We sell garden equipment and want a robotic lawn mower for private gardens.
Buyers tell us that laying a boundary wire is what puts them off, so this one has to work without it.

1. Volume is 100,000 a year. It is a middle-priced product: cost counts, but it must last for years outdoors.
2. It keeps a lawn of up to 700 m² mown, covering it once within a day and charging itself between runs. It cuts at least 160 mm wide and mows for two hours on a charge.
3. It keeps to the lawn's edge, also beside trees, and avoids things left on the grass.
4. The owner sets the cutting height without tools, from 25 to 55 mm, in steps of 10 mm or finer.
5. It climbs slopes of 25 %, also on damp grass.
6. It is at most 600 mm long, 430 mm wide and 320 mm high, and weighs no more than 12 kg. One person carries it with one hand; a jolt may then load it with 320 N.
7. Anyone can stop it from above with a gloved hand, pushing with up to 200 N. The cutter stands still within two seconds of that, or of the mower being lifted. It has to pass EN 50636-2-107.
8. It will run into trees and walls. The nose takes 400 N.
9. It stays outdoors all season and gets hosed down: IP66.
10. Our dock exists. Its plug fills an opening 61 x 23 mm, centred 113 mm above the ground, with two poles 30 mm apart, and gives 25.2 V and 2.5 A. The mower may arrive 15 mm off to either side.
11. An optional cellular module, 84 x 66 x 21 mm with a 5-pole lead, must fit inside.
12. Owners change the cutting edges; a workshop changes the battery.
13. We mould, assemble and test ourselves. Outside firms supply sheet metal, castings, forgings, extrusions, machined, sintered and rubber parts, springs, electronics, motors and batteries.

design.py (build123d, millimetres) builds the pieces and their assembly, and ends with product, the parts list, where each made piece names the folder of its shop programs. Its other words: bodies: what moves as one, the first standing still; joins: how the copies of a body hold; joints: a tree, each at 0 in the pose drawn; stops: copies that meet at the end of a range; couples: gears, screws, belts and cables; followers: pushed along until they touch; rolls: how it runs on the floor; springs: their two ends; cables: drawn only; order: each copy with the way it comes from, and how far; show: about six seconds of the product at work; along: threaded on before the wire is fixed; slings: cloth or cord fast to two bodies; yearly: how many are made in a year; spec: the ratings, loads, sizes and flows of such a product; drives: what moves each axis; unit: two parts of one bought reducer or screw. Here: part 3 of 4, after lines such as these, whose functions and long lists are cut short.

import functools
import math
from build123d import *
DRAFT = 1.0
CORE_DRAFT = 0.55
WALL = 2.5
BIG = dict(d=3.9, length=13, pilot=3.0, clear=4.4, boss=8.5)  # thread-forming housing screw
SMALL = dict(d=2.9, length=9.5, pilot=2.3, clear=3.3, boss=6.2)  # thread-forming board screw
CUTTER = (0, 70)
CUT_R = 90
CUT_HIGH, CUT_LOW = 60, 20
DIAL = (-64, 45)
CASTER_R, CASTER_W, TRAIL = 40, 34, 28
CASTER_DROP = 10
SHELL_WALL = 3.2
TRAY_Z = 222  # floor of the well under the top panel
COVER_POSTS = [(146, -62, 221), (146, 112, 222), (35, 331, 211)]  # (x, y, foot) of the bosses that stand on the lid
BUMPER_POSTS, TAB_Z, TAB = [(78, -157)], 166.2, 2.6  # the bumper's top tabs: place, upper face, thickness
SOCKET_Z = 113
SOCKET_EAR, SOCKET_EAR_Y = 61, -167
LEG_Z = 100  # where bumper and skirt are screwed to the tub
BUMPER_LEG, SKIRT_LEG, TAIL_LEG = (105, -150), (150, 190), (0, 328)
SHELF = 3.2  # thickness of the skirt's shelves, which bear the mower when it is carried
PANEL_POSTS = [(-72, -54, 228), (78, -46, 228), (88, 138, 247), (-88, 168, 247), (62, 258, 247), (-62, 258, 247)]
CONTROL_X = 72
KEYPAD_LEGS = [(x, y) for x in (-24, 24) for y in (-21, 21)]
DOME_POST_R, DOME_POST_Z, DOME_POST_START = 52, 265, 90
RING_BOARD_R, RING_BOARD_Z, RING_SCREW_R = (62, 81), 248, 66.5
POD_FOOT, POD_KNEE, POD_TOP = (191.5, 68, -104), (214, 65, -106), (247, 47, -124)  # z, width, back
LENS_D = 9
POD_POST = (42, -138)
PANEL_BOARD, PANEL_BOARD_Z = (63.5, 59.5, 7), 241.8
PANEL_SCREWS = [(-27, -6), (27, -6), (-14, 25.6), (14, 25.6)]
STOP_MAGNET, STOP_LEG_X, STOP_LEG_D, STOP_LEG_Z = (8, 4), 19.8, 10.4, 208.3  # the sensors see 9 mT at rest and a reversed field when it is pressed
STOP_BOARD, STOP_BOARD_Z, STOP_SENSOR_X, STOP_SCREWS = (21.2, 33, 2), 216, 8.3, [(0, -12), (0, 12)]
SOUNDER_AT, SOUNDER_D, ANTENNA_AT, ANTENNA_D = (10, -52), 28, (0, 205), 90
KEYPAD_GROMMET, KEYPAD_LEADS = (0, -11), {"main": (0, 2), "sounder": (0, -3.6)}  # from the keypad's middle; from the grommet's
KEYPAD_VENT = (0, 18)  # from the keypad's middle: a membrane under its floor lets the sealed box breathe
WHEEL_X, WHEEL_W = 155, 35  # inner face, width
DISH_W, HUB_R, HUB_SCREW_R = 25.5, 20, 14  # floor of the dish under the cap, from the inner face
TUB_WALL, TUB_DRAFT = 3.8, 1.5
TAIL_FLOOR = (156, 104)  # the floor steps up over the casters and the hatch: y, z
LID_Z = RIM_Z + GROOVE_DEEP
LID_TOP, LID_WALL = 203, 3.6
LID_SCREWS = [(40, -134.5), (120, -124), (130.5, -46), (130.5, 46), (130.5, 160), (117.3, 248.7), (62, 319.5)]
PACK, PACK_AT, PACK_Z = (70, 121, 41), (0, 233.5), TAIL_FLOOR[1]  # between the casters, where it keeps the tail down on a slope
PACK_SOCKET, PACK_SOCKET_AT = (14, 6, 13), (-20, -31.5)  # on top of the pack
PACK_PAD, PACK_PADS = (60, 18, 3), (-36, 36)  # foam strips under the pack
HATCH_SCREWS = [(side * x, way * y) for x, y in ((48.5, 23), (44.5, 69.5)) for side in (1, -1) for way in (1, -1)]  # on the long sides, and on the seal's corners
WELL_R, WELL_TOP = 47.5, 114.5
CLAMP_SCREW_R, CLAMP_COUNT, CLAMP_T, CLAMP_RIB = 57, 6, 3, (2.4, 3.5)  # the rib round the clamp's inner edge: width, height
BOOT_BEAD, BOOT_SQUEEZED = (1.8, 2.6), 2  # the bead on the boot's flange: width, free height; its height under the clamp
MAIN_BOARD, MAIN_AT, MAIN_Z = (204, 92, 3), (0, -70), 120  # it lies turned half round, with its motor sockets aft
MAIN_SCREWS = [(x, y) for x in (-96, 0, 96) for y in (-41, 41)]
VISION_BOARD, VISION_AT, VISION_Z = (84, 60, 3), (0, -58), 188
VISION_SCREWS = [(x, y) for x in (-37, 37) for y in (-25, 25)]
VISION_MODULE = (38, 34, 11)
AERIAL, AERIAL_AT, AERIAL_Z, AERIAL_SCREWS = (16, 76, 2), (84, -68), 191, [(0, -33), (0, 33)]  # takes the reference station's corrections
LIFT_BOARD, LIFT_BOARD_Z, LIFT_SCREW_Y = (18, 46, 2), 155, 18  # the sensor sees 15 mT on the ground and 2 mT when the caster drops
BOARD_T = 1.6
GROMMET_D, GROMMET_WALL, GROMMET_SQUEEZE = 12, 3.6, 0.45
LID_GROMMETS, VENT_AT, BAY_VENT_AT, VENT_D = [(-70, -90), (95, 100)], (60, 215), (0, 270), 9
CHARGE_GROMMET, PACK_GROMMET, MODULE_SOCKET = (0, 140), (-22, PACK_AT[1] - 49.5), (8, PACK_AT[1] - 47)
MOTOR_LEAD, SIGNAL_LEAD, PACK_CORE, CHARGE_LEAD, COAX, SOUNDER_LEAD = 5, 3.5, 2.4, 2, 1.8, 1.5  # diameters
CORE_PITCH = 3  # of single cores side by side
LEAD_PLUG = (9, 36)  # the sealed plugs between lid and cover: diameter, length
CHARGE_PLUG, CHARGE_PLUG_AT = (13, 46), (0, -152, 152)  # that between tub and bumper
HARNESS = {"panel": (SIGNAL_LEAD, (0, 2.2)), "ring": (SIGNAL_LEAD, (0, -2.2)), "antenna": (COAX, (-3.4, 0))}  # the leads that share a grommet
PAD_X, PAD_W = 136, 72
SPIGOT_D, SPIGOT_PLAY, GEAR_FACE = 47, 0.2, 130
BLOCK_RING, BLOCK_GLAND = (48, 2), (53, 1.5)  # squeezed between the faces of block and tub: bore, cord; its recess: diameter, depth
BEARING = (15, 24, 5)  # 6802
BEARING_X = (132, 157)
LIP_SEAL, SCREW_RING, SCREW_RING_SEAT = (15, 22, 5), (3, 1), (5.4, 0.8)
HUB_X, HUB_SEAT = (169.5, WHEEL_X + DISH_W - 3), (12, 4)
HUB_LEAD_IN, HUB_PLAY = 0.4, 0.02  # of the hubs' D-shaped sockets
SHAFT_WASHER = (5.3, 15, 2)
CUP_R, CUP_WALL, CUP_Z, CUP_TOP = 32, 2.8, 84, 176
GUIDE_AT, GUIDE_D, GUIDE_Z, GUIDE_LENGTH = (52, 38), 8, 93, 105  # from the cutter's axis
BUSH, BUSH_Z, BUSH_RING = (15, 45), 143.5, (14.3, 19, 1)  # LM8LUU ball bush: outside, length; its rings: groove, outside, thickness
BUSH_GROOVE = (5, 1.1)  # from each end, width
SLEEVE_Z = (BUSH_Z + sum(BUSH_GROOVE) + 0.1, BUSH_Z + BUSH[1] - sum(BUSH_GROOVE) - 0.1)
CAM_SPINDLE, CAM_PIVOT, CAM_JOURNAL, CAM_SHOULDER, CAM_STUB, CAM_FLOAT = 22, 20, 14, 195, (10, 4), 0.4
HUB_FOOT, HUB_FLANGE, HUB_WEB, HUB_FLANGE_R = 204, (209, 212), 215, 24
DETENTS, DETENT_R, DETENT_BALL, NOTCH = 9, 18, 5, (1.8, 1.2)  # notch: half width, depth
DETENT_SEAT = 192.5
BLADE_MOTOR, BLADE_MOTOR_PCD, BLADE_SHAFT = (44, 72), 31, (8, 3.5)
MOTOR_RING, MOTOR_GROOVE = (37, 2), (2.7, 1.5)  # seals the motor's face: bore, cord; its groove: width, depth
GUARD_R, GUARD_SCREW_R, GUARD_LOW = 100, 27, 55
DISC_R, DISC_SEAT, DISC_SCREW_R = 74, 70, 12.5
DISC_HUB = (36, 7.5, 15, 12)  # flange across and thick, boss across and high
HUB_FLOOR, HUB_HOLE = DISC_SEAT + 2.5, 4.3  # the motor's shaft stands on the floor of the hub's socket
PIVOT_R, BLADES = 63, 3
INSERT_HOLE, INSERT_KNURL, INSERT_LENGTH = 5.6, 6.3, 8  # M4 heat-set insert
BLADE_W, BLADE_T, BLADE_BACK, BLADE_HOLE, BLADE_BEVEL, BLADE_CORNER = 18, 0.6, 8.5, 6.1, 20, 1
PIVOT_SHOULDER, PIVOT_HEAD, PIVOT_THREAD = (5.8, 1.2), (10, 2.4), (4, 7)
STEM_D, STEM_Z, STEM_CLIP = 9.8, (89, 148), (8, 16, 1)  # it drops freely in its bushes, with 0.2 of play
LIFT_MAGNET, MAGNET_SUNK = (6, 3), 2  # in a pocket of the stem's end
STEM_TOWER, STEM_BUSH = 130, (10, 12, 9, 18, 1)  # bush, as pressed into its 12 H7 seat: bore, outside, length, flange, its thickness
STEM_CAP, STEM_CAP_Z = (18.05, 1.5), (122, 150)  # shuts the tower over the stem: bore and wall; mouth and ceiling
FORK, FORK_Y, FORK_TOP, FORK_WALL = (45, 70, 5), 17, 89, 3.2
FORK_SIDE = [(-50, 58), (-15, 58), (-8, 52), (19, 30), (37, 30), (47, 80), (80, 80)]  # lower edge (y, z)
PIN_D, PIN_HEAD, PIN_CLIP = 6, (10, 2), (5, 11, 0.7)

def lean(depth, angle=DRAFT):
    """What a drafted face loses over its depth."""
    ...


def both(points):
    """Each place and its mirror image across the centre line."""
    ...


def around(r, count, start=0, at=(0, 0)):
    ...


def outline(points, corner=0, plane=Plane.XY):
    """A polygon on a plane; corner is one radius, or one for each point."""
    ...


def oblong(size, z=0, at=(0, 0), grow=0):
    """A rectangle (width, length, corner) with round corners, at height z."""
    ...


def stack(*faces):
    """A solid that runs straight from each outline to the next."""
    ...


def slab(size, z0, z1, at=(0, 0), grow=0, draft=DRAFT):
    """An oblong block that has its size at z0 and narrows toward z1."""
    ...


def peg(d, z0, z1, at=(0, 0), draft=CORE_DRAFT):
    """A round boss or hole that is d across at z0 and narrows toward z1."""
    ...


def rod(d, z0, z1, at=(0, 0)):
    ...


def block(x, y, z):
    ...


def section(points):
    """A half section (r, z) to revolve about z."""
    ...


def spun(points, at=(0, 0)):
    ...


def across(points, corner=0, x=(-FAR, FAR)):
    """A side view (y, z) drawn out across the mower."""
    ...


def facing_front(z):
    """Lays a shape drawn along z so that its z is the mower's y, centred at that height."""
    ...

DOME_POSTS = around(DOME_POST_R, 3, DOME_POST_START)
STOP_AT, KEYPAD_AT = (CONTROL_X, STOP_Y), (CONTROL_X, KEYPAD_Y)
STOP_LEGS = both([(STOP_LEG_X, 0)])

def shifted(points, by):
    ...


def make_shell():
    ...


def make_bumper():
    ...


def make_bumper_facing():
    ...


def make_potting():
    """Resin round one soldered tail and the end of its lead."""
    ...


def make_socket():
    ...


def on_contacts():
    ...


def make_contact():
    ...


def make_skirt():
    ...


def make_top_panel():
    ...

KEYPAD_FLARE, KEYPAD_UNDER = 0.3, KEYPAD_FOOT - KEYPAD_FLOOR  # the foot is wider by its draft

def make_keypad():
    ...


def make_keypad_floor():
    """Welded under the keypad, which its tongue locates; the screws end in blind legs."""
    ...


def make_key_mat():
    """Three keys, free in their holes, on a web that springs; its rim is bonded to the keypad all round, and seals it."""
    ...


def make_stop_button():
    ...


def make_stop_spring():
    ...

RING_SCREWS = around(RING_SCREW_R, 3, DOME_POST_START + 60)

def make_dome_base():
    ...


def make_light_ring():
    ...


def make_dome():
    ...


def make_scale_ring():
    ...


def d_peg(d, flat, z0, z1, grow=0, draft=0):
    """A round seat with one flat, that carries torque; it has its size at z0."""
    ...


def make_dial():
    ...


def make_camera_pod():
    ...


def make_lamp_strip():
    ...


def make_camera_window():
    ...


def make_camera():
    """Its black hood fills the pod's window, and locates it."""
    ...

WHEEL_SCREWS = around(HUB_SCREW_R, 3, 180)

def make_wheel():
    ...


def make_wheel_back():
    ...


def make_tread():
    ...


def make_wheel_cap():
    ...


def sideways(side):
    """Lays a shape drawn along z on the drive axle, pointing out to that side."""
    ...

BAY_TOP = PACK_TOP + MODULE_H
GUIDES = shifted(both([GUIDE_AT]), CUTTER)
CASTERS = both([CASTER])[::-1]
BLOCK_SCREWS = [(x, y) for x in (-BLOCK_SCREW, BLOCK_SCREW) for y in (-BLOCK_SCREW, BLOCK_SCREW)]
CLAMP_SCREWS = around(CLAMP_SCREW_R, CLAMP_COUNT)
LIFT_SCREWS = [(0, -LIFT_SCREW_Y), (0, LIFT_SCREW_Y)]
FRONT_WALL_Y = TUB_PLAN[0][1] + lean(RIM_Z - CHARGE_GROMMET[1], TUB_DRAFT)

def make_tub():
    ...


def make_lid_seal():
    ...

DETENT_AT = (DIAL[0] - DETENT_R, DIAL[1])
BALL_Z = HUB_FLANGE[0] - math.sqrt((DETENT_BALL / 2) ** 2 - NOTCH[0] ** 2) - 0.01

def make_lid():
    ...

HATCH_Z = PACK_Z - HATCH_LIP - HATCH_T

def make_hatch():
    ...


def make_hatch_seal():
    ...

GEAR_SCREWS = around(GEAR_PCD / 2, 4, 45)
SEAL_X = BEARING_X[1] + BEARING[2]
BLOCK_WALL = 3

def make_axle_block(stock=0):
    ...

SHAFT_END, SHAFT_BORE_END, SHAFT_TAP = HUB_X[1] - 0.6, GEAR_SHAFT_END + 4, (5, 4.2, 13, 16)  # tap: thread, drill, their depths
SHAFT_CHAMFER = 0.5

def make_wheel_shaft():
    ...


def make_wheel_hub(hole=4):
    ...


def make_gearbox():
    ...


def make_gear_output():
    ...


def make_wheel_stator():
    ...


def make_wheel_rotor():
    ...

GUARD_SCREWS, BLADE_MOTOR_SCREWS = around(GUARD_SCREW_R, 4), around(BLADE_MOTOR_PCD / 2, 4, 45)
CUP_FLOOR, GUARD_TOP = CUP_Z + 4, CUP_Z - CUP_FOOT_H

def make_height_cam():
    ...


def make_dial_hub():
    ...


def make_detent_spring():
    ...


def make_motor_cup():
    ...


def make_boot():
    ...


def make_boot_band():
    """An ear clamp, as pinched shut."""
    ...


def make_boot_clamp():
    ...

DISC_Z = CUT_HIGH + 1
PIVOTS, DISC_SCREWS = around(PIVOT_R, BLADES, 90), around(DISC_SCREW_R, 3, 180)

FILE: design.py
BLADE_REACH = round(math.sqrt(CUT_R ** 2 - (BLADE_W / 2) ** 2) - PIVOT_R, 1)
BLADE_OUTLINE = [(-BLADE_BACK, -BLADE_W / 2), (BLADE_REACH, -BLADE_W / 2), (BLADE_REACH, BLADE_W / 2), (-BLADE_BACK, BLADE_W / 2)]


def make_blade_stator():
    d, length = BLADE_MOTOR
    with BuildPart() as stator:
        add([rod(d, CUP_FLOOR, CUP_FLOOR + length), rod(22, CUP_Z + 0.5, CUP_FLOOR)])
        add([rod(24, CUP_FLOOR + 9, CUP_FLOOR + length - 10), rod(BLADE_SHAFT[0] + 0.06, CUP_Z, CUP_FLOOR + length - 3)], mode=Mode.SUBTRACT)
        add([rod(3, CUP_FLOOR, CUP_FLOOR + 7, at) for at in BLADE_MOTOR_SCREWS], mode=Mode.SUBTRACT)
    return stator.part


def make_blade_rotor():
    top, shoulder = CUP_FLOOR + BLADE_MOTOR[1], DISC_SEAT + DISC_HUB[3] + 0.5
    with BuildPart() as rotor:
        add([rod(23, CUP_FLOOR + 9.1, top - 10.1), rod(BLADE_SHAFT[0], shoulder, top - 3.5), d_peg(*BLADE_SHAFT, HUB_FLOOR + SHAFT_CHAMFER, shoulder)])
        add(d_peg(*BLADE_SHAFT, HUB_FLOOR + SHAFT_CHAMFER, HUB_FLOOR, draft=45))
        add(rod(4, HUB_FLOOR, HUB_FLOOR + 11), mode=Mode.SUBTRACT)
    return rotor.part


def make_disc_hub(hole=4):
    flange, thick, boss_d, high = DISC_HUB
    with BuildPart() as hub:
        add([rod(flange, DISC_SEAT, DISC_SEAT + thick), rod(boss_d, DISC_SEAT, DISC_SEAT + high)])
        add([d_peg(*BLADE_SHAFT, HUB_FLOOR, DISC_SEAT + high, HUB_PLAY), rod(HUB_HOLE, DISC_SEAT, HUB_FLOOR), *(rod(hole, DISC_SEAT, DISC_SEAT + thick, at) for at in DISC_SCREWS if hole)], mode=Mode.SUBTRACT)
        add(d_peg(*BLADE_SHAFT, DISC_SEAT + high, DISC_SEAT + high - HUB_LEAD_IN, HUB_PLAY + HUB_LEAD_IN, 45), mode=Mode.SUBTRACT)
    return hub.part


def make_blade_disc():
    t, hub = 3, DISC_HUB[0] / 2 + 0.15
    under = [(6, DISC_SEAT - t), (24, DISC_SEAT - t), (50, DISC_Z), (DISC_R - 2, DISC_Z), (DISC_R, DISC_Z + 2), (DISC_R - 0.1, DISC_Z + 8)]
    over = [(DISC_R - 2.5, DISC_Z + 8), (DISC_R - 2.8, DISC_Z + t), (50.4, DISC_Z + t), (24.4, DISC_SEAT), (hub + 2.1, DISC_SEAT), (hub + 2, DISC_SEAT + 2.5), (hub + 0.1, DISC_SEAT + 2.5), (hub, DISC_SEAT), (6, DISC_SEAT)]
    with BuildPart() as disc:
        revolve(section(under + over), Axis.Z)
        add([peg(2 * INSERT_KNURL, DISC_Z + 1, DISC_Z + INSERT_LENGTH + 1, at) for at in PIVOTS])
        add([rod(INSERT_HOLE, DISC_Z, DISC_Z + INSERT_LENGTH + 1, at) for at in PIVOTS] + [rod(4.4, DISC_SEAT - t - 1, DISC_SEAT + 1, at) for at in DISC_SCREWS], mode=Mode.SUBTRACT)
    return disc.part


def make_blade():
    half, run = BLADE_W / 2, BLADE_T / math.tan(math.radians(BLADE_BEVEL))
    with BuildPart() as blade:
        extrude(outline(BLADE_OUTLINE, BLADE_CORNER), BLADE_T, dir=(0, 0, 1))
        add(across([(-half, 0), (half, 0), (half - run, BLADE_T), (run - half, BLADE_T)]), mode=Mode.INTERSECT)
        add(rod(BLADE_HOLE, 0, BLADE_T), mode=Mode.SUBTRACT)
    return blade.part


PIVOT_SOCKET = (3, 1.6)  # across flats, depth


def hexagon(flats, z0, z1):
    return Solid.extrude(outline(around(flats / math.sqrt(3), 6, 30), plane=Plane.XY.offset(z0)), (0, 0, z1 - z0))

def pivot_profile(thread=PIVOT_THREAD[0]):
    (shoulder, high), (head, thick), length = PIVOT_SHOULDER, PIVOT_HEAD, PIVOT_THREAD[1]
    return [(0, -length), (thread / 2 - 0.4, -length), (thread / 2, -length + 0.4), (thread / 2, 0), (shoulder / 2, 0), (shoulder / 2, high), (head / 2, high),
            (head / 2, high + thick / 2), (head / 2 - 1.5, high + thick), (0, high + thick)]


def make_blade_screw():
    top = PIVOT_SHOULDER[1] + PIVOT_HEAD[1]
    with BuildPart() as screw:
        revolve(section(pivot_profile()), Axis.Z)
        add(hexagon(PIVOT_SOCKET[0], top - PIVOT_SOCKET[1], top), mode=Mode.SUBTRACT)
    return screw.part


GUARD_KNEE, GUARD_DROP, GUARD_T = 48, 6, 2.8


def guard_body(inset):
    edge = GUARD_TOP - GUARD_DROP - inset
    return spun([(0, GUARD_TOP - inset), (GUARD_KNEE, GUARD_TOP - inset), (GUARD_R - 3 - inset / 2, edge), (GUARD_R - inset, edge - 3 + inset / 2), (GUARD_R + 1 - inset, GUARD_LOW - 2), (0, GUARD_LOW - 2)])


def guard_mouth(lift=0):
    """All that lies below the guard's rim: it is open to the grass in front and behind, and has a skirt at each side."""
    low, high = GUARD_LOW + lift, GUARD_TOP - GUARD_DROP - 6 + lift
    return across([(-120, 30), (120, 30), (120, high), (72, high), (56, low), (-56, low), (-72, high), (-120, high)], x=(-120, 120))


def make_guard():
    with BuildPart() as guard:
        add(guard_body(0))
        add([Rot(0, 0, 15 + 30 * k) * slab((GUARD_R - GUARD_KNEE - 8, 1.8, 0.4), GUARD_TOP, GUARD_TOP - GUARD_DROP - 1, ((GUARD_R + GUARD_KNEE) / 2 - 4, 0), draft=-CORE_DRAFT)
             & spun([(0, GUARD_TOP), (GUARD_KNEE + 10, GUARD_TOP), (GUARD_R, GUARD_TOP - 3), (GUARD_R, 0), (0, 0)]) for k in range(12)])
        add([guard_body(GUARD_T), guard_mouth()], mode=Mode.SUBTRACT)
        add([rod(40, GUARD_LOW, CUP_Z), *(rod(BIG["clear"], GUARD_LOW, CUP_Z, at) for at in GUARD_SCREWS)], mode=Mode.SUBTRACT)
    return guard.part


# ================================================================ caster, about its swivel
FORK_BOSS = TAIL_FLOOR[1] - STEM_BUSH[4]
STEM_GROOVE = STEM_TOWER + STEM_BUSH[4] + CASTER_DROP
FORK_FOOT, FORK_DRAFT = 28, 1.2
FORK_HALF = FORK[0] / 2 - lean(CASTER_R - 6 - FORK_FOOT, FORK_DRAFT)
PIN_GRIP = 2 * FORK_HALF + 0.1


def fork_body(inset):
    knee = FORK_TOP - 3 - inset / 2
    narrow = -inset - lean(knee - FORK_FOOT, FORK_DRAFT)
    return stack(oblong(FORK, FORK_FOOT, (0, FORK_Y), -inset), oblong(FORK, knee, (0, FORK_Y), narrow), oblong(FORK, FORK_TOP - inset, (0, FORK_Y), narrow - 2.5 + inset * 0.7))


def fork_sole(lift=0):
    return across([*((y, z + lift) for y, z in FORK_SIDE), (FORK_SIDE[-1][0], 0), (FORK_SIDE[0][0], 0)], [0, 0, 10, 9, 9, 0, 0, 0, 0], (-50, 50))


def on_pin():
    return Location((0, TRAIL, CASTER_R), (0, 90, 0))


def make_caster_fork():
    with BuildPart() as fork:
        add([fork_body(0), peg(STEM_BUSH[0] + 7, FORK_BOSS, FORK_TOP - 1, draft=-DRAFT)])
        add([fork_body(FORK_WALL), fork_sole(), spun(stem_profile()), on_pin() * rod(PIN_D + 0.1, -30, 30)], mode=Mode.SUBTRACT)
    return fork.part


def make_caster_wheel():
    half, hub, t = CASTER_W / 2, FORK[0] / 2 - FORK_WALL - 0.9, 3
    side = [(PIN_D / 2 + 0.3, hub), (6, hub), (6.3, t / 2), (CASTER_R - 4.4, t / 2), (CASTER_R - 4.1, half), (CASTER_R - 2.4, half), (CASTER_R - 0.9, half - 4), (CASTER_R - 0.2, half - 10)]
    with BuildPart() as wheel:
        revolve(section([(PIN_D / 2 + 0.12, 0), *side, (CASTER_R, 0), *((r, -z) for r, z in side[::-1])]), Axis.Z)
        add([Rot(0, 0, 60 * k) * slab((CASTER_R - 8, 2, 0.4), 0, way * (half - 4), (CASTER_R / 2 + 1, 0)) for k in range(6) for way in (1, -1)])
    return wheel.part


def stem_profile():
    r, (low, high), pocket = STEM_D / 2, STEM_Z, LIFT_MAGNET[0] / 2 + 0.05
    groove, width = STEM_CLIP[0] / 2, STEM_CLIP[2] + 0.05
    return [(0, low), (r - 0.6, low), (r, low + 0.6), (r, STEM_GROOVE), (groove, STEM_GROOVE), (groove, STEM_GROOVE + width), (r, STEM_GROOVE + width), (r, high - 0.6), (r - 0.6, high),
            (pocket + 0.1, high), (pocket, high - MAGNET_SUNK), (0, high - MAGNET_SUNK)]


def make_caster_stem():
    with BuildPart() as stem:
        revolve(section(stem_profile()), Axis.Z)
    return stem.part


def pin_profile():
    r, (head, thick), groove, width = PIN_D / 2, PIN_HEAD, PIN_CLIP[0] / 2, PIN_CLIP[2] + 0.05
    return [(0, -PIN_GRIP - 3), (r - 0.4, -PIN_GRIP - 3), (r, -PIN_GRIP - 2.6), (r, -PIN_GRIP - width), (groove, -PIN_GRIP - width), (groove, -PIN_GRIP), (r, -PIN_GRIP), (r, 0),
            (head / 2, 0), (head / 2, thick - 0.5), (head / 2 - 0.5, thick), (0, thick)]


def make_caster_pin():
    with BuildPart() as pin:
        revolve(section(pin_profile()), Axis.Z)
    return pin.part


# ================================================================ boards, bare
def board(size, screws):
    with BuildPart() as bare:
        extrude(oblong(size), BOARD_T, dir=(0, 0, 1))
        add([rod(3.2, 0, BOARD_T, at) for at in screws], mode=Mode.SUBTRACT)
    return bare.part


def make_main_board():
    return board(MAIN_BOARD, MAIN_SCREWS)


def make_vision_board():
    return board(VISION_BOARD, VISION_SCREWS)


def make_panel_board():
    return board(PANEL_BOARD, PANEL_SCREWS)


def make_lift_board():
    return board(LIFT_BOARD, LIFT_SCREWS)


def make_stop_board():
    return board(STOP_BOARD, STOP_SCREWS)


def make_ring_board():
    with BuildPart() as bare:
        add(rod(2 * RING_BOARD_R[1], 0, BOARD_T))
        add([rod(2 * RING_BOARD_R[0], 0, BOARD_T), *(rod(3.2, 0, BOARD_T, at) for at in RING_SCREWS)], mode=Mode.SUBTRACT)
    return bare.part


# ================================================================ bought parts
def turned(points):
    with BuildPart() as part:
        revolve(section(points), Axis.Z)
    return part.part


def make_ring(bore, outside, width):
    return turned([(bore / 2, 0), (outside / 2, 0), (outside / 2, width), (bore / 2, width)])


def make_bearing_ring(bore, outside):
    width, c = BEARING[2], 0.3
    return turned([(bore / 2 + c, 0), (outside / 2 - c, 0), (outside / 2, c), (outside / 2, width - c), (outside / 2 - c, width), (bore / 2 + c, width), (bore / 2, width - c), (bore / 2, c)])


def make_pin(d, length, edge):
    return turned([(0, 0), (d / 2 - edge, 0), (d / 2, edge), (d / 2, length - edge), (d / 2 - edge, length), (0, length)])


def make_pan_screw(d, length, head, high, point):
    """Its head bears on z = 0."""
    r = d / 2
    with BuildPart() as screw:
        revolve(section([(0, -length), (0.2 * r if point else 0.78 * r, -length), (r, -length + (0.8 if point else 0.12) * d), (r, 0), (head / 2, 0), (head / 2, high * 0.5), (head / 3, high), (0, high)]), Axis.Z)
        add([Rot(0, 0, turn) * block((-r, r), (-0.1 * d, 0.1 * d), (high * 0.45, high)) for turn in (0, 90)], mode=Mode.SUBTRACT)
    return screw.part


def make_cap_screw(d, length, head, key):
    with BuildPart() as screw:
        revolve(section([(0, -length), (0.38 * d, -length), (d / 2, -length + 0.12 * d), (d / 2, 0), (head / 2, 0), (head / 2, 0.9 * d), (head / 2 - 0.08 * d, d), (0, d)]), Axis.Z)
        add(hexagon(key, 0.45 * d, d), mode=Mode.SUBTRACT)
    return screw.part


def make_clip(groove, outside, thick):
    with BuildPart() as clip:
        add(rod(outside, 0, thick))
        add([rod(groove, 0, thick), block((0, outside), (-0.42 * groove, 0.42 * groove), (0, thick))], mode=Mode.SUBTRACT)
    return clip.part


def make_o_ring(bore, cord):
    with BuildPart() as ring:
        Torus((bore + cord) / 2, cord / 2)
    return ring.part


def make_ball(d):
    with BuildPart() as ball:
        Sphere(d / 2)
    return ball.part


def make_flanged_bush(bore, outside, length, flange, thick):
    r, seat, end = bore / 2 + 0.02, outside / 2 + 0.02, length - thick
    return turned([(r, 0.5 - thick), (r + 0.5, -thick), (flange / 2, -thick), (flange / 2, 0), (seat, 0), (seat, end - 0.8), (seat - 0.4, end), (r + 0.3, end), (r, end - 0.3)])


def make_lip_seal():
    bore, outside, width = LIP_SEAL
    return turned([(bore / 2 - 0.15, 1), (bore / 2 + 1.2, 0.4), (bore / 2 + 1.2, width - 1.4), (outside / 2 - 1.2, width - 1.4), (outside / 2 - 1.2, 0), (outside / 2 + 0.12, 0), (outside / 2 + 0.12, width - 0.6), (outside / 2 - 0.2, width), (bore / 2 + 0.3, width)])


def make_grommet(*leads):
    """It is pushed down into a wall that stands on z = 0, and seals round each lead (diameter, place)."""
    r, wall = GROMMET_D / 2 + GROMMET_SQUEEZE, GROMMET_WALL
    with BuildPart() as grommet:
        revolve(section([(0, -1.8), (r - 0.8, -1.8), (r + 0.5, -0.35), (r, -0.3), (r, wall), (r + 2, wall), (r + 1.6, wall + 1.6), (0, wall + 1.6)]), Axis.Z)
        add([rod(d, -2, wall + 2, at) for d, at in leads], mode=Mode.SUBTRACT)
    return grommet.part


def make_insert():
    """Drawn to the root of its knurl, whose teeth melt into the hole's wall."""
    root, bore = INSERT_HOLE / 2, PIVOT_THREAD[0] / 2
    return turned([(bore, -INSERT_LENGTH), (root - 0.3, -INSERT_LENGTH), (root, 0.6 - INSERT_LENGTH), (root, 0), (bore, 0)])


def make_stem_cap():
    (bore, wall), (mouth, ceiling) = STEM_CAP, STEM_CAP_Z
    r = bore / 2
    return turned([(r + 0.4, mouth), (r + wall, mouth), (r + wall, ceiling + wall / 2), (r + wall / 2, ceiling + wall), (0, ceiling + wall), (0, ceiling), (r, ceiling), (r, mouth + 1)])


def make_pack():
    with BuildPart() as pack:
        add(slab((*PACK[:2], 4), 0, PACK[2], draft=0))
        add(slab((*PACK_SOCKET[:2], 1), PACK[2], PACK[2] + PACK_SOCKET[2], PACK_SOCKET_AT, draft=0))
    return pack.part


def make_pack_pad():
    with BuildPart() as pad:
        add(slab((*PACK_PAD[:2], 1), 0, -PACK_PAD[2], draft=0))
    return pad.part


def make_ball_bush():
    (outside, length), (start, width), bore = BUSH, BUSH_GROOVE, GUIDE_D / 2 + 0.01
    r, groove = outside / 2 - 0.01, BUSH_RING[0] / 2
    half = [(bore, 0), (r - 0.4, 0), (r, 0.4), (r, start), (groove, start), (groove, start + width), (r, start + width)]
    return turned([*half, *((x, length - z) for x, z in half[::-1])])


def make_lead_plug(lead, size=LEAD_PLUG):
    """Both halves, mated, round their lead."""
    r, end = size[0] / 2, size[1] / 2
    half = [(lead / 2, -end), (lead / 2 + 1, -end), (r - 1, 6 - end), (r - 1, -4), (r, -4)]
    return turned([*half, *((x, -z) for x, z in half[::-1])])


def make_module_socket():
    """It is pushed down into a wall that stands on z = 0, and seals by its rubber collar."""
    r = GROMMET_D / 2 + GROMMET_SQUEEZE
    return turned([(0, TUB_WALL), (4.2, TUB_WALL), (4.2, -4), (r - 1.2, -4), (r + 0.3, -0.35), (r - 0.2, -0.3), (r - 0.2, TUB_WALL), (r + 2, TUB_WALL), (r + 1.6, TUB_WALL + 1.6), (3, TUB_WALL + 1.6), (3, TUB_WALL + 4), (0, TUB_WALL + 4)])


def make_vision_module():
    """A board with its processor and memory under a finned heat sink."""
    width, length, high = VISION_MODULE
    with BuildPart() as module:
        add([slab((width, length, 1), 0, 1.2, draft=0), slab((width - 6, length - 6, 1), 1.2, 4.5, draft=0)])
        add([block((x - 0.5, x + 0.5), (4 - length / 2, length / 2 - 4), (4.5, high)) for x in range(-15, 16, 5)])
    return module.part


def make_aerial():
    return board(AERIAL, AERIAL_SCREWS)


def make_antenna():
    with BuildPart() as antenna:
        add([rod(ANTENNA_D, 0, 1.6), slab((50, 50, 6), 1.6, 9, draft=0), slab((36, 36, 4), 9, 14, draft=0)])
    return antenna.part


# ================================================================ assembly
def down(at, z):
    """A part that stands on height z; a screw's shank points down."""
    return Location((*at[:2], z))


def up(at, z):
    return Location((*at[:2], z), (180, 0, 0))


def axial(z, at=(0, 0)):
    """The same place in the right and in the left drive unit."""
    return [sideways(side) * down(at, z) for side in (-1, 1)]


def axial_all(z, places):
    return [sideways(side) * down(at, z) for side in (-1, 1) for at in places]


CUTTER_SCREWS, CUTTER_PIVOTS = shifted(GUARD_SCREWS, CUTTER), shifted(PIVOTS, CUTTER)
# Each lead to the cover lies in a loop on the lid, so that the cover can be lifted and unplugged; the plug is on the loop's first run
COVER_RUNS = {"camera": [(0, -105, 207), (0, -40, 211), (-70, -30, 213)], "panel": [(95, 120, 216), (95, 235, 208), (30, 235, 208)],
              "ring": [(108, 84, 216), (108, -20, 208), (0, -20, 208)], "antenna": [(75, 102, 212), (-70, 134, 209), (-50, 190, 208)]}
# The sounder's lead has a plug under the well, between the two holes that it is threaded through
SOUNDER_LEAD_Z = 213
COVER_RUNS["sounder"] = [(CONTROL_X, SOUNDER_AT[1], SOUNDER_LEAD_Z), (*SOUNDER_AT, SOUNDER_LEAD_Z)]
KEYPAD_GROMMET_AT = shifted([KEYPAD_GROMMET], KEYPAD_AT)[0]


def on_run(points):
    start, end = (Vector(p) for p in points[:2])
    return Plane((start + end) / 2, z_dir=end - start).location


if __name__ == "__main__":
    big, small = make_pan_screw(BIG["d"], BIG["length"], 7.4, 3.2, True), make_pan_screw(SMALL["d"], SMALL["length"], 5.5, 2.4, True)
    m3, m4 = make_pan_screw(3, 8, 5.6, 2.4, False), make_pan_screw(4, 10, 8, 3.1, False)
    gear_screw, shaft_screw, shaft_washer = make_cap_screw(3, 8, 5.5, 2.5), make_cap_screw(5, 12, 8.5, 4), make_ring(*SHAFT_WASHER)
    inner_ring, outer_ring, screw_ring = make_bearing_ring(BEARING[0], 17.9), make_bearing_ring(18.2, BEARING[1]), make_o_ring(*SCREW_RING)
    axle_block, shaft, hub, lip_seal, block_ring = make_axle_block(), make_wheel_shaft(), make_wheel_hub(), make_lip_seal(), make_o_ring(*BLOCK_RING)
    gearbox, output, stator, rotor = make_gearbox(), make_gear_output(), make_wheel_stator(), make_wheel_rotor()
    wheel, tread, back, cap = make_wheel(), make_tread(), make_wheel_back(), make_wheel_cap()
    fork, caster_wheel, stem, pin = make_caster_fork(), make_caster_wheel(), make_caster_stem(), make_caster_pin()
    stem_bush, stem_clip, pin_clip, magnet = make_flanged_bush(*STEM_BUSH), make_clip(*STEM_CLIP), make_clip(*PIN_CLIP), make_pin(*LIFT_MAGNET, 0.2)
    guide_rod, guide_bush, bush_ring = make_pin(GUIDE_D, GUIDE_LENGTH, 0.8), make_ball_bush(), make_clip(*BUSH_RING)
    blade, blade_screw, insert = make_blade(), make_blade_screw(), make_insert()
    contact, potting, lift_board, stem_cap = make_contact(), make_potting(), make_lift_board(), make_stem_cap()
    vent, stop_magnet = make_pin(14, 0.4, 0.1), make_pin(*STOP_MAGNET, 0.2)
    keypad_grommet = make_grommet((SIGNAL_LEAD, KEYPAD_LEADS["main"]), (SOUNDER_LEAD, KEYPAD_LEADS["sounder"]))
    charge_grommet = make_grommet(*((CHARGE_LEAD, (way * CORE_PITCH / 2, 0)) for way in (1, -1)))
    pack_grommet, pack_pad, lead_plug = make_grommet(*((PACK_CORE, (k * CORE_PITCH, 0)) for k in (1, 0, -1))), make_pack_pad(), make_lead_plug(SIGNAL_LEAD)
    on_dial, on_cutter, on_casters = Location(DIAL), Location(CUTTER), [Location(at) for at in CASTERS]
    rearward = facing_front(SOCKET_Z)
    assembly = Compound(children=[
        make_tub(),  # Tub-1
        make_lid(),  # Lid-1
        make_lid_seal(),  # Lid seal-1
        *[down(at, LID_Z + LID_WALL) * big for at in both(LID_SCREWS)],  # Lid screw
        down(PACK_AT, PACK_Z) * make_pack(),  # Battery-1
        *[down((PACK_AT[0], PACK_AT[1] + y), PACK_Z) * pack_pad for y in PACK_PADS],  # Battery pad
        Location(PACK_AT) * make_hatch(),  # Hatch-1
        Location(PACK_AT) * make_hatch_seal(),  # Hatch seal-1
        *[up(at, HATCH_Z) * big for at in shifted(HATCH_SCREWS, PACK_AT)],  # Hatch screw
        down(LID_GROMMETS[0], LID_TOP - GROMMET_WALL) * make_grommet((SIGNAL_LEAD, (0, 0))),  # Camera grommet-1
        down(LID_GROMMETS[1], LID_TOP - GROMMET_WALL) * make_grommet(*HARNESS.values()),  # Harness grommet-1
        down(PACK_GROMMET, BAY_TOP + TUB_WALL - GROMMET_WALL) * pack_grommet,  # Battery grommet-1
        Location((CHARGE_GROMMET[0], FRONT_WALL_Y + GROMMET_WALL, CHARGE_GROMMET[1]), (90 + TUB_DRAFT, 0, 0)) * charge_grommet,  # Charge grommet-1
        down(VENT_AT, LID_TOP) * vent,  # Vent-1
        down(BAY_VENT_AT, BAY_TOP + TUB_WALL) * vent,  # Vent-2
        down(MODULE_SOCKET, BAY_TOP) * make_module_socket(),  # Module socket-1
        down(MAIN_AT, MAIN_Z) * Rot(0, 0, 180) * make_main_board(),  # Main board-1
        *[down(at, MAIN_Z + BOARD_T) * small for at in shifted(MAIN_SCREWS, MAIN_AT)],  # Main board screw
        up(VISION_AT, VISION_Z) * make_vision_board(),  # Vision board-1
        *[up(at, VISION_Z - BOARD_T) * small for at in shifted(VISION_SCREWS, VISION_AT)],  # Vision board screw
        up(VISION_AT, VISION_Z - BOARD_T) * make_vision_module(),  # Vision module-1
        up(AERIAL_AT, AERIAL_Z) * make_aerial(),  # Radio aerial-1
        *[up(at, AERIAL_Z - BOARD_T) * small for at in shifted(AERIAL_SCREWS, AERIAL_AT)],  # Aerial screw
        up(STOP_AT, STOP_BOARD_Z) * make_stop_board(),  # Stop board-1
        *[up(at, STOP_BOARD_Z - BOARD_T) * small for at in shifted(STOP_SCREWS, STOP_AT)],  # Stop board screw
        *[down(at, LIFT_BOARD_Z) * lift_board for at in CASTERS],  # Lift board
        *[down(at, LIFT_BOARD_Z + BOARD_T) * small for caster in CASTERS for at in shifted(LIFT_SCREWS, caster)],  # Lift board screw
        on_run(COVER_RUNS["panel"]) * lead_plug,  # Lead plug-1
        on_run(COVER_RUNS["camera"]) * lead_plug,  # Camera plug-1
        on_run(COVER_RUNS["ring"]) * lead_plug,  # Ring plug-1
        Location(CHARGE_PLUG_AT, (0, 90, 0)) * make_lead_plug(2 * CHARGE_LEAD + 0.4, CHARGE_PLUG),  # Charge plug-1
        on_run(COVER_RUNS["antenna"]) * make_lead_plug(COAX),  # Antenna plug-1
        on_run(COVER_RUNS["sounder"]) * make_lead_plug(SOUNDER_LEAD),  # Sounder plug-1

        make_shell(),  # Shell-1
        *[up(at, at[2] - WALL) * big for at in both(COVER_POSTS)],  # Cover screw
        make_bumper(),  # Bumper-1
        make_bumper_facing(),  # Bumper facing-1
        *[up(at, TAB_Z - TAB - 0.03) * big for at in both(BUMPER_POSTS)],  # Bumper screw
        *[up(at, LEG_Z - TAB - 0.08) * big for at in both([BUMPER_LEG])],  # Bumper screw
        make_socket(),  # Socket-1
        *[rearward * down(at, SOCKET_EAR_Y + WALL) * small for at in both([(SOCKET_EAR, 0)])],  # Socket screw
        *[place * contact for place in on_contacts()],  # Contact
        *[Location((0, 0, SOCKET_Z), (0, turn, 0)) * Pos(0, 0, -SOCKET_Z) * potting for turn in (180, 0)],  # Socket potting
        make_skirt(),  # Skirt-1
        *[up(at, LEG_Z - SHELF - 0.08) * big for at in both([SKIRT_LEG, TAIL_LEG])],  # Skirt screw
        make_top_panel(),  # Top panel-1
        *[up(at, at[2] - WALL) * big for at in PANEL_POSTS],  # Panel screw
        down(KEYPAD_AT, PANEL_BOARD_Z) * make_panel_board(),  # Panel board-1
        *[up(at, PANEL_BOARD_Z) * small for at in shifted(PANEL_SCREWS, KEYPAD_AT)],  # Panel board screw
        Location(KEYPAD_AT) * make_keypad(),  # Keypad-1
        Location(KEYPAD_AT) * make_keypad_floor(),  # Keypad floor-1
        down(KEYPAD_GROMMET_AT, KEYPAD_UNDER) * keypad_grommet,  # Keypad grommet-1
        Location(KEYPAD_AT) * up(KEYPAD_VENT, KEYPAD_UNDER) * vent,  # Keypad vent-1
        *[up(at, TRAY_Z - SHELL_WALL) * small for at in shifted(KEYPAD_LEGS, KEYPAD_AT)],  # Keypad screw
        Location(KEYPAD_AT) * make_key_mat(),  # Key mat-1
        Location(STOP_AT) * make_stop_button(),  # Stop button-1
        down(STOP_AT, TRAY_Z) * make_stop_spring(),  # Stop spring-1
        *[down(at, STOP_LEG_Z) * stop_magnet for at in shifted(STOP_LEGS, STOP_AT)],  # Stop magnet
        on_dial * make_dome_base(),  # Dome base-1
        down(DIAL, RING_BOARD_Z) * make_ring_board(),  # Ring board-1
        *[down(at, RING_BOARD_Z + BOARD_T) * small for at in shifted(RING_SCREWS, DIAL)],  # Ring board screw
        on_dial * make_light_ring(),  # Light ring-1
        on_dial * make_dome(),  # Dome-1
        *[up(at, DOME_POST_Z - WALL) * big for at in shifted(DOME_POSTS, DIAL)],  # Dome screw
        on_dial * make_scale_ring(),  # Scale ring-1
        make_camera_pod(),  # Camera pod-1
        *[up(at, POD_FOOT[0]) * small for at in both([POD_POST])],  # Pod screw
        make_camera(),  # Camera-1
        make_camera_window(),  # Camera window-1
        make_lamp_strip(),  # Lamp strip-1
        down(ANTENNA_AT, TRAY_Z) * make_antenna(),  # Antenna-1
        down(SOUNDER_AT, TRAY_Z) * make_pin(SOUNDER_D, 7, 1),  # Sounder-1

        *[place * axle_block for place in axial(0)],  # Axle block
        *[place * block_ring for place in axial(PAD_X - BLOCK_GLAND[1] / 2)],  # Block ring
        *[place * big for place in axial_all(PAD_X + BLOCK_WALL, BLOCK_SCREWS)],  # Block screw
        *[place * gearbox for place in axial(0)],  # Gearbox
        *[place * output for place in axial(0)],  # Gearbox output
        *[place * stator for place in axial(0)],  # Wheel motor stator
        *[place * rotor for place in axial(0)],  # Wheel motor rotor
        *[place * screw_ring for place in axial_all(GEAR_FACE + SCREW_RING_SEAT[1] / 2, GEAR_SCREWS)],  # Screw ring
        *[place * gear_screw for place in axial_all(GEAR_FACE + BLOCK_WALL, GEAR_SCREWS)],  # Gearbox screw
        *[place * shaft for place in axial(0)],  # Wheel shaft
        *[axial(z)[k] * inner_ring for k in (0, 1) for z in BEARING_X],  # Bearing inner ring
        *[axial(z)[k] * outer_ring for k in (0, 1) for z in BEARING_X],  # Bearing outer ring
        *[place * lip_seal for place in axial(SEAL_X)],  # Lip seal
        *[place * hub for place in axial(0)],  # Wheel hub
        *[place * shaft_washer for place in axial(HUB_X[1])],  # Shaft washer
        *[place * shaft_screw for place in axial(HUB_X[1] + SHAFT_WASHER[2])],  # Shaft screw
        *[place * wheel for place in axial(WHEEL_X)],  # Wheel
        *[place * tread for place in axial(WHEEL_X)],  # Tread
        *[place * back for place in axial(WHEEL_X)],  # Wheel back
        *[place * m4 for place in axial_all(WHEEL_X + DISH_W, WHEEL_SCREWS)],  # Wheel screw
        *[place * cap for place in axial(WHEEL_X)],  # Wheel cap

        *[place * fork for place in on_casters],  # Caster fork
        *[place * stem for place in on_casters],  # Caster stem
        *[place * on_pin() * caster_wheel for place in on_casters],  # Caster wheel
        *[place * on_pin() * down((0, 0), PIN_GRIP / 2) * pin for place in on_casters],  # Caster pin
        *[place * on_pin() * down((0, 0), -PIN_GRIP / 2 - PIN_CLIP[2] - 0.02) * Rot(0, 0, 180) * pin_clip for place in on_casters],  # Pin clip
        *[down(at, TAIL_FLOOR[1]) * stem_bush for at in CASTERS],  # Stem bush
        *[up(at, STEM_TOWER) * stem_bush for at in CASTERS],  # Stem bush
        *[down(at, STEM_GROOVE + 0.02) * Rot(0, 0, 180 * (at[0] < 0)) * stem_clip for at in CASTERS],  # Stem clip
        *[down(at, STEM_Z[1] - MAGNET_SUNK) * magnet for at in CASTERS],  # Lift magnet
        *[place * stem_cap for place in on_casters],  # Stem cap

        on_dial * make_dial(),  # Dial-1
        on_dial * make_dial_hub(),  # Dial hub-1
        down(DIAL, HUB_WEB + WALL) * big,  # Dial hub screw-1
        on_dial * make_height_cam(),  # Height cam-1
        down(DIAL, CAM_SHOULDER + 2.4) * make_o_ring(CAM_JOURNAL, 2),  # Cam ring-1
        down(DETENT_AT, BALL_Z) * make_ball(DETENT_BALL),  # Detent ball-1
        down(DETENT_AT, DETENT_SEAT) * make_detent_spring(),  # Detent spring-1
        *[down(at, GUIDE_Z) * guide_rod for at in GUIDES],  # Guide rod
        on_cutter * make_motor_cup(),  # Motor cup-1
        *[down(at, BUSH_Z) * guide_bush for at in GUIDES],  # Guide bush
        *[down(at, z) * Rot(0, 0, -90) * bush_ring for z in (SLEEVE_Z[0] - BUSH_RING[2] - 0.12, SLEEVE_Z[1] + 0.12) for at in GUIDES],  # Bush ring
        down(CUTTER, CUP_FLOOR - MOTOR_GROOVE[1] / 2) * make_o_ring(*MOTOR_RING),  # Motor ring-1
        on_cutter * make_boot(),  # Boot-1
        on_cutter * make_boot_band(),  # Boot band-1
        on_cutter * make_boot_clamp(),  # Boot clamp-1
        *[down(at, WELL_TOP + BOOT_SQUEEZED + CLAMP_T) * big for at in shifted(CLAMP_SCREWS, CUTTER)],  # Clamp screw
        on_cutter * make_blade_stator(),  # Blade motor stator-1
        on_cutter * make_blade_rotor(),  # Blade motor rotor-1
        *[up(at, CUP_Z) * m3 for at in shifted(BLADE_MOTOR_SCREWS, CUTTER)],  # Blade motor screw
        on_cutter * make_guard(),  # Guard-1
        *[up(at, GUARD_TOP - GUARD_T) * big for at in CUTTER_SCREWS],  # Guard screw
        on_cutter * make_disc_hub(),  # Disc hub-1
        up(CUTTER, DISC_SEAT) * m4,  # Hub screw-1
        on_cutter * make_blade_disc(),  # Blade disc-1
        *[up(at, DISC_SEAT - 3) * m4 for at in shifted(DISC_SCREWS, CUTTER)],  # Disc screw
        *[up(at, DISC_Z) * insert for at in CUTTER_PIVOTS],  # Disc insert
        *[down(at, CUT_HIGH - 0.1) * Rot(0, 0, 90 + 360 * k / BLADES) * blade for k, at in enumerate(CUTTER_PIVOTS)],  # Blade
        *[up(at, DISC_Z) * blade_screw for at in CUTTER_PIVOTS],  # Blade screw
    ])


# ================================================================ product
UP, DOWN, FORE, AFT = [0, 0, 1], [0, 0, -1], [0, -1, 0], [0, 1, 0]
SIDES = [("right", 1, -1), ("left", 2, 1)]  # name, number of the copy, way along x
GREY, BLACK, GLOSS = "#4d535f plastic", "#2b2b2c plastic", "#0e0e10 gloss plastic"
GEARMOTOR = "planetary gearbox 139:1 with 42 mm brushless motor 21.6 V 21 W 4500 rpm, Hall sensors, keyed 8 mm shaft"
CUTTER_MOTOR = "brushless motor 21.6 V 50 W 3000 rpm, Hall sensors, sealed ball bearings and shaft seal"
WHEEL_BEARING = "sealed ball bearing 6802-2RS, 15 x 24 x 5"
HOUSING_SCREW, BOARD_SCREW = (f"TAPPING {s['d']}x{s['length']}" for s in (BIG, SMALL))


def copies(name, count, first=1):
    return [f"{name}-{k}" for k in range(first, first + count)]


def of_side(name, n, each=1):
    return copies(name, each, (n - 1) * each + 1)


def made(material, finish, **more):
    return {"material": material, "finish": finish, **more}


def thread(d, pitch, at, z0, z1, male=False):
    return {"male": male, "d": d, "pitch": pitch, "from": [*at, z0], "to": [*at, z1]}


def put(names, way=None, travel=0, **more):
    return {"put": [names] if isinstance(names, str) else names, **({"from": way, "travel": travel} if way else {}), **more}


def moulded_on(name):
    # Shot round what is there, in a mould
    return put(name, in_place="poured")


def group(name, steps, way=None, travel=0, **more):
    return [{"group": name, "steps": steps}, put("@" + name, way, travel, **more)]

MADE = {
    "Tub": made("PP-GF30", BLACK), "Lid": made("PP-GF30", BLACK), "Hatch": made("PP-GF30", BLACK),
    "Lid seal": made("silicone", "grey rubber"), "Hatch seal": made("silicone", "grey rubber"),
    "Shell": made("ASA", GREY), "Bumper": made("ASA", GREY), "Bumper facing": made("TPE", "#2e2d2c rubber"), "Skirt": made("PP", BLACK),
    "Socket": made("PA6-GF30", "#232323 plastic"), "Contact": made("phosphor bronze", "nickel"),
    # The keypad is smoked and the light ring milky, so that display and lamps shine through
    "Top panel": made("ASA", GLOSS), "Keypad": made("PC", "#1c1c20 gloss plastic"), "Keypad floor": made("PC", BLACK),
    "Key mat": made("rubber EPDM", "#3a3a3c rubber"), "Stop button": made("ASA", "#e0181c plastic"),
    "Stop spring": made("stainless steel 304", "stainless steel"), "Detent spring": made("stainless steel 304", "stainless steel"),
    "Dome base": made("PC", GLOSS), "Light ring": made("PC", "#2f55d8 plastic"), "Dome": made("ASA", "#b4b6bb paint"), "Scale ring": made("ASA", BLACK), "Dial": made("ASA", BLACK),
    "Camera pod": made("ASA", GREY), "Lamp strip": made("PC", "#c8ccd2 plastic"),
    "Axle block": made("aluminium A380", "aluminium"),
    "Wheel shaft": made("stainless steel 303", "stainless steel", threads=[thread(SHAFT_TAP[0], 0.8, (0, 0), SHAFT_END, SHAFT_END - SHAFT_TAP[2])]),
    "Wheel hub": made("sintered stainless steel", "stainless steel"), "Disc hub": made("sintered stainless steel", "stainless steel"),
    "Wheel": made("PP-GF30", "#222224 plastic"), "Wheel back": made("PP-GF30", "#222224 plastic"), "Tread": made("TPE", "#f0480f rubber"), "Wheel cap": made("ASA", "#222224 plastic"),
    "Caster fork": made("PA6-GF30", BLACK), "Caster wheel": made("PA6", BLACK), "Caster stem": made("stainless steel 304", "stainless steel"), "Caster pin": made("stainless steel 304", "stainless steel"),
    "Dial hub": made("acetal (POM)", BLACK), "Height cam": made("acetal (POM)", "white plastic"), "Motor cup": made("PA6-GF30", BLACK),
    "Boot": made("rubber EPDM", "black rubber"), "Boot clamp": made("PA6-GF30", BLACK), "Guard": made("PP", BLACK), "Blade disc": made("PA6-GF30", BLACK),
    "Blade": made("stainless steel 420", "stainless steel"),
    "Blade screw": made("stainless steel 304", "stainless steel", threads=[thread(PIVOT_THREAD[0], 0.7, (0, 0), -0.7, -PIVOT_THREAD[1], True)]),
    **{name + " board": made("FR4", "green") for name in ("Main", "Vision", "Panel", "Stop", "Ring", "Lift")}}

BOUGHT = {
    **{name + " screw": {"bought": HOUSING_SCREW, "finish": "stainless steel"} for name in ("Lid", "Hatch", "Cover", "Bumper", "Skirt", "Panel", "Dome", "Block", "Clamp", "Guard", "Dial hub")},
    **{name + " screw": {"bought": BOARD_SCREW, "finish": "stainless steel"} for name in ("Main board", "Vision board", "Lift board", "Panel board", "Stop board", "Ring board", "Keypad", "Aerial", "Socket", "Pod")},
    **{name + " screw": {"bought": "ISO7045 M4x10", "finish": "stainless steel"} for name in ("Wheel", "Disc", "Hub")},
    **{name: {"bought": size, "finish": "stainless steel"} for name, size in (
        ("Gearbox screw", "ISO4762 M3x8"), ("Blade motor screw", "ISO7045 M3x8"), ("Shaft screw", "ISO4762 M5x12"), ("Stem clip", f"DIN6799 {STEM_CLIP[0]}"), ("Pin clip", f"DIN6799 {PIN_CLIP[0]}"))},
    "Shaft washer": {"bought": "thick washer DIN 7349, size 5", "material": "stainless steel 304", "finish": "stainless steel", "grams": 2.4},
    "Disc insert": {"bought": f"knurled heat-set insert M4 x {INSERT_LENGTH}, {INSERT_KNURL} across, for a {INSERT_HOLE} hole", "material": "brass C360", "finish": "brass",
                    "threads": [thread(PIVOT_THREAD[0], 0.7, (0, 0), 0, -INSERT_LENGTH)]},
    "Bearing inner ring": {"bought": WHEEL_BEARING, "finish": "steel", "grams": 3}, "Bearing outer ring": {"bought": WHEEL_BEARING, "finish": "steel", "grams": 4},
    **{name: {"bought": f"ORING {bore}x{cord}"} for name, (bore, cord) in (("Screw ring", SCREW_RING), ("Block ring", BLOCK_RING), ("Motor ring", MOTOR_RING))},
    "Cam ring": {"bought": f"ORING {CAM_JOURNAL}x2"}, "Detent ball": {"bought": f"BALL {DETENT_BALL}", "material": "stainless steel 316", "finish": "stainless steel"},
    **{name + " magnet": {"bought": f"MAGNET {d}x{high}"} for name, (d, high) in (("Stop", STOP_MAGNET), ("Lift", LIFT_MAGNET))},
    "Guide rod": {"bought": f"hardened and ground linear shaft {GUIDE_D} h6 x {GUIDE_LENGTH}", "material": "hardened shaft steel", "finish": "chrome", "grams": 41},
    "Lip seal": {"bought": "radial shaft seal 15 x 22 x 5", "material": "rubber NBR", "finish": "black rubber", "grams": 2},
    "Guide bush": {"bought": "linear ball bearing LM8LUU, 8 x 15 x 45, sealed", "finish": "steel", "grams": 31},
    "Bush ring": {"bought": "circlip DIN 471, 15 x 1", "material": "spring steel", "finish": "blackened steel", "grams": 0.7, "flexible": True},
    "Battery pad": {"bought": "self-adhesive foam strip 60 x 18 x 3", "material": "foam", "finish": "black rubber", "grams": 0.4},
    **{name + " plug": {"bought": f"sealed in-line plug and socket on its lead, {poles} poles, keyed, IP67", "finish": BLACK, "grams": 6} for name, poles in (("Lead", 8), ("Camera", 4), ("Ring", 3), ("Sounder", 2))},
    "Charge plug": {"bought": "sealed in-line plug and socket on its leads, 2 poles, 5 A, keyed, IP67", "finish": BLACK, "grams": 9},
    "Module socket": {"bought": f"sealed push-in socket for a {GROMMET_D} mm hole, 5 poles, keyed, IP67", "material": "rubber EPDM", "finish": "black rubber", "grams": 4},
    "Socket potting": {"bought": "two-part polyurethane potting resin, 1 ml", "material": "TPU", "finish": "black rubber", "grams": 1.3},
    "Boot band": {"bought": "stepless ear clamp 67, 5 x 0.5", "material": "stainless steel 304", "finish": "stainless steel", "grams": 4.5, "flexible": True},
    "Antenna plug": {"bought": "sealed in-line SMA plug and socket on its lead, IP67", "finish": BLACK, "grams": 7},
    "Stem bush": {"bought": "flanged plain bush 10 x 12 x 9", "material": "acetal (POM)", "finish": "grey plastic", "grams": 0.6},
    **{name + " grommet": {"bought": f"sealing grommet for a {GROMMET_D} mm hole and {leads}", "material": "rubber EPDM", "finish": "black rubber", "grams": 1}
       for name, leads in (("Camera", "one thin lead"), ("Battery", "three cores"), ("Charge", "two leads"), ("Keypad", "a thick and a thin lead"), ("Harness", "three leads"))},
    "Stem cap": {"bought": "round sealing end cap 18 x 28", "material": "rubber EPDM", "finish": "black rubber", "grams": 3},
    "Vent": {"bought": "weldable membrane vent 14 mm on a PP carrier, IP67", "material": "PP", "finish": "white plastic", "grams": 0.1},
    "Keypad vent": {"bought": "self-adhesive membrane vent 14 mm on a PET carrier, IP67", "material": "PET", "finish": "white plastic", "grams": 0.1},
    "Battery": {"bought": "lithium-ion battery pack 6S2P 21.6 V 7.0 Ah with protection board, thermistor and keyed socket", "finish": "#26303c plastic", "grams": 800},
    "Camera": {"bought": "140 degree colour USB camera module with fill lamp, sealed, 5 V 1 W", "finish": "#141414 plastic", "grams": 18},
    "Camera window": {"bought": f"round cover glass {LENS_D} x 1", "material": "glass", "finish": "clear", "grams": 0.2},
    "Vision module": {"bought": "solder-down computer module with 2 TOPS neural processor, 1 GB DRAM, 8 GB flash and heat sink, 5 V 2.5 W", "finish": "aluminium", "grams": 22},
    "Radio aerial": {"bought": "868 MHz printed dipole aerial with coaxial lead and U.FL plug", "finish": "green", "grams": 5},
    "Antenna": {"bought": "dual-band GNSS patch antenna on a 90 mm ground plane, 3.3 V, amplifier and lead potted, IP67", "finish": "#c9bfa8 plastic", "grams": 120},
    "Sounder": {"bought": "waterproof loudspeaker 28 mm, 8 ohm 1 W", "finish": BLACK, "grams": 10},
    "Gearbox": {"bought": GEARMOTOR, "finish": "steel", "grams": 330, "threads": [thread(3, 0.5, at, GEAR_FACE, GEAR_FACE - 7) for at in GEAR_SCREWS]},
    "Gearbox output": {"bought": GEARMOTOR, "finish": "steel", "grams": 120},
    "Wheel motor stator": {"bought": GEARMOTOR, "finish": "blackened steel", "grams": 270},
    "Wheel motor rotor": {"bought": GEARMOTOR, "finish": "steel", "grams": 80},
    "Blade motor stator": {"bought": CUTTER_MOTOR, "finish": "aluminium", "grams": 440, "threads": [thread(3, 0.5, at, CUP_FLOOR, CUP_FLOOR + 7) for at in BLADE_MOTOR_SCREWS]},
    "Blade motor rotor": {"bought": CUTTER_MOTOR, "finish": "steel", "grams": 170, "threads": [thread(4, 0.7, (0, 0), HUB_FLOOR, HUB_FLOOR + 11)]}}


def drive_steps(name, n, way):
    out, back = [way, 0, 0], [-way, 0, 0]
    (inner_1, inner_2), (outer_1, outer_2) = of_side("Bearing inner ring", n, 2), of_side("Bearing outer ring", n, 2)
    spindle = group(name + " shaft", [put(f"Wheel shaft-{n}"), put([inner_1, outer_1], back, 10), put([inner_2, outer_2], out, 25)], back, 50)
    unit = [put(f"Axle block-{n}"), put(f"Lip seal-{n}", back, 40), *spindle, put(of_side("Screw ring", n, 4), back, 5),
            put([f"{part}-{n}" for part in ("Gearbox", "Gearbox output", "Wheel motor stator", "Wheel motor rotor")], back, 25),
            put(of_side("Gearbox screw", n, 4), out, 45), put(f"Block ring-{n}", back, 100),
            put(f"Wheel hub-{n}", out, 12), put(f"Shaft washer-{n}", out, 5), put(f"Shaft screw-{n}", out, 15)]
    return [*group(name + " drive", unit, out, 100), put(of_side("Block screw", n, 4), out, 45)]


def caster_steps(name, n, way):
    caster = [put(f"Caster fork-{n}"), put(f"Caster stem-{n}", UP, 20), put(f"Lift magnet-{n}", UP, 5), put(f"Caster wheel-{n}", DOWN, 60),
              put(f"Caster pin-{n}", [1, 0, 0], 55), put(f"Pin clip-{n}", DOWN, 15)]
    return [*group(name + " caster", caster, DOWN, 60), put(f"Stem clip-{n}", [-way, 0, 0], 16), put(f"Stem cap-{n}", UP, 35)]


def wheel_steps(name, n, way):
    out = [way, 0, 0]
    wheel = [put(f"Wheel-{n}"), moulded_on(f"Tread-{n}"), put(f"Wheel back-{n}", [-way, 0, 0], 12)]
    return [*group(name + " wheel", wheel, out, 45), put(of_side("Wheel screw", n, 3), out, 22), put(f"Wheel cap-{n}", out, 15)]


CUP_STEPS = [put("Motor cup-1"), put(copies("Guide bush", 2), UP, 50), put(copies("Bush ring", 2), DOWN, 10), put(copies("Bush ring", 2, 3), UP, 10), put("Motor ring-1", UP, 110),
             put(["Blade motor stator-1", "Blade motor rotor-1"], UP, 120), put(copies("Blade motor screw", 4), DOWN, 25)]
LID_STEPS = [put("Lid-1"), put(["Camera grommet-1", "Harness grommet-1"], UP, 8), put("Vent-1", UP, 10),
             *group("vision", [put("Vision board-1"), put("Vision module-1", DOWN, 15)], DOWN, 25), put(copies("Vision board screw", 4), DOWN, 30),
             put("Radio aerial-1", DOWN, 30), put(copies("Aerial screw", 2), DOWN, 35), put("Stop board-1", DOWN, 55), put(copies("Stop board screw", 2), DOWN, 60)]
POD_STEPS = [put("Camera pod-1"), *group("camera", [put("Camera-1"), put("Camera window-1", FORE, 8)], path=[[0, 2.5, 0], [0, 0, -55]]), put("Lamp strip-1", FORE, 8)]
KEYPAD_STEPS = [put("Keypad-1"), put("Key mat-1", DOWN, 30), put("Panel board-1", DOWN, 20), put(copies("Panel board screw", len(PANEL_SCREWS)), DOWN, 25),
                *group("keypad floor", [put("Keypad floor-1"), put("Keypad grommet-1", UP, 10), put("Keypad vent-1", DOWN, 10)], DOWN, 10)]
COVER_STEPS = [
    put("Shell-1"), *group("pod", POD_STEPS, DOWN, 90), put(copies("Pod screw", 2), DOWN, 45), put(["Antenna-1", "Sounder-1"], UP, 55),
    *group("keypad", KEYPAD_STEPS, UP, 55), put(copies("Keypad screw", len(KEYPAD_LEGS)), DOWN, 70), put("Stop spring-1", UP, 55),
    *group("button", [put("Stop button-1"), put(copies("Stop magnet", 2), DOWN, 8)], UP, 70),
    put("Top panel-1", UP, 60), put(copies("Panel screw", len(PANEL_POSTS)), DOWN, 90),
    put("Dome base-1", UP, 60), put("Ring board-1", UP, 30), put(copies("Ring board screw", 3), UP, 40), put("Light ring-1", UP, 25), put("Dome-1", UP, 25),
    put(copies("Dome screw", 3), DOWN, 120), put("Scale ring-1", UP, 15)]
SOCKET_STEPS = [put("Socket-1"), put(copies("Contact", 2), FORE, 55), put(copies("Socket potting", 2), in_place="poured")]
BUMPER_STEPS = [put("Bumper-1"), moulded_on("Bumper facing-1"), *group("socket", SOCKET_STEPS, AFT, 70), put(copies("Socket screw", 2), AFT, 55)]
DISC_STEPS = [put("Blade disc-1"), put(copies("Disc insert", BLADES), DOWN, 12), put(copies("Blade", BLADES), DOWN, 5), put(copies("Blade screw", BLADES), DOWN, 12)]
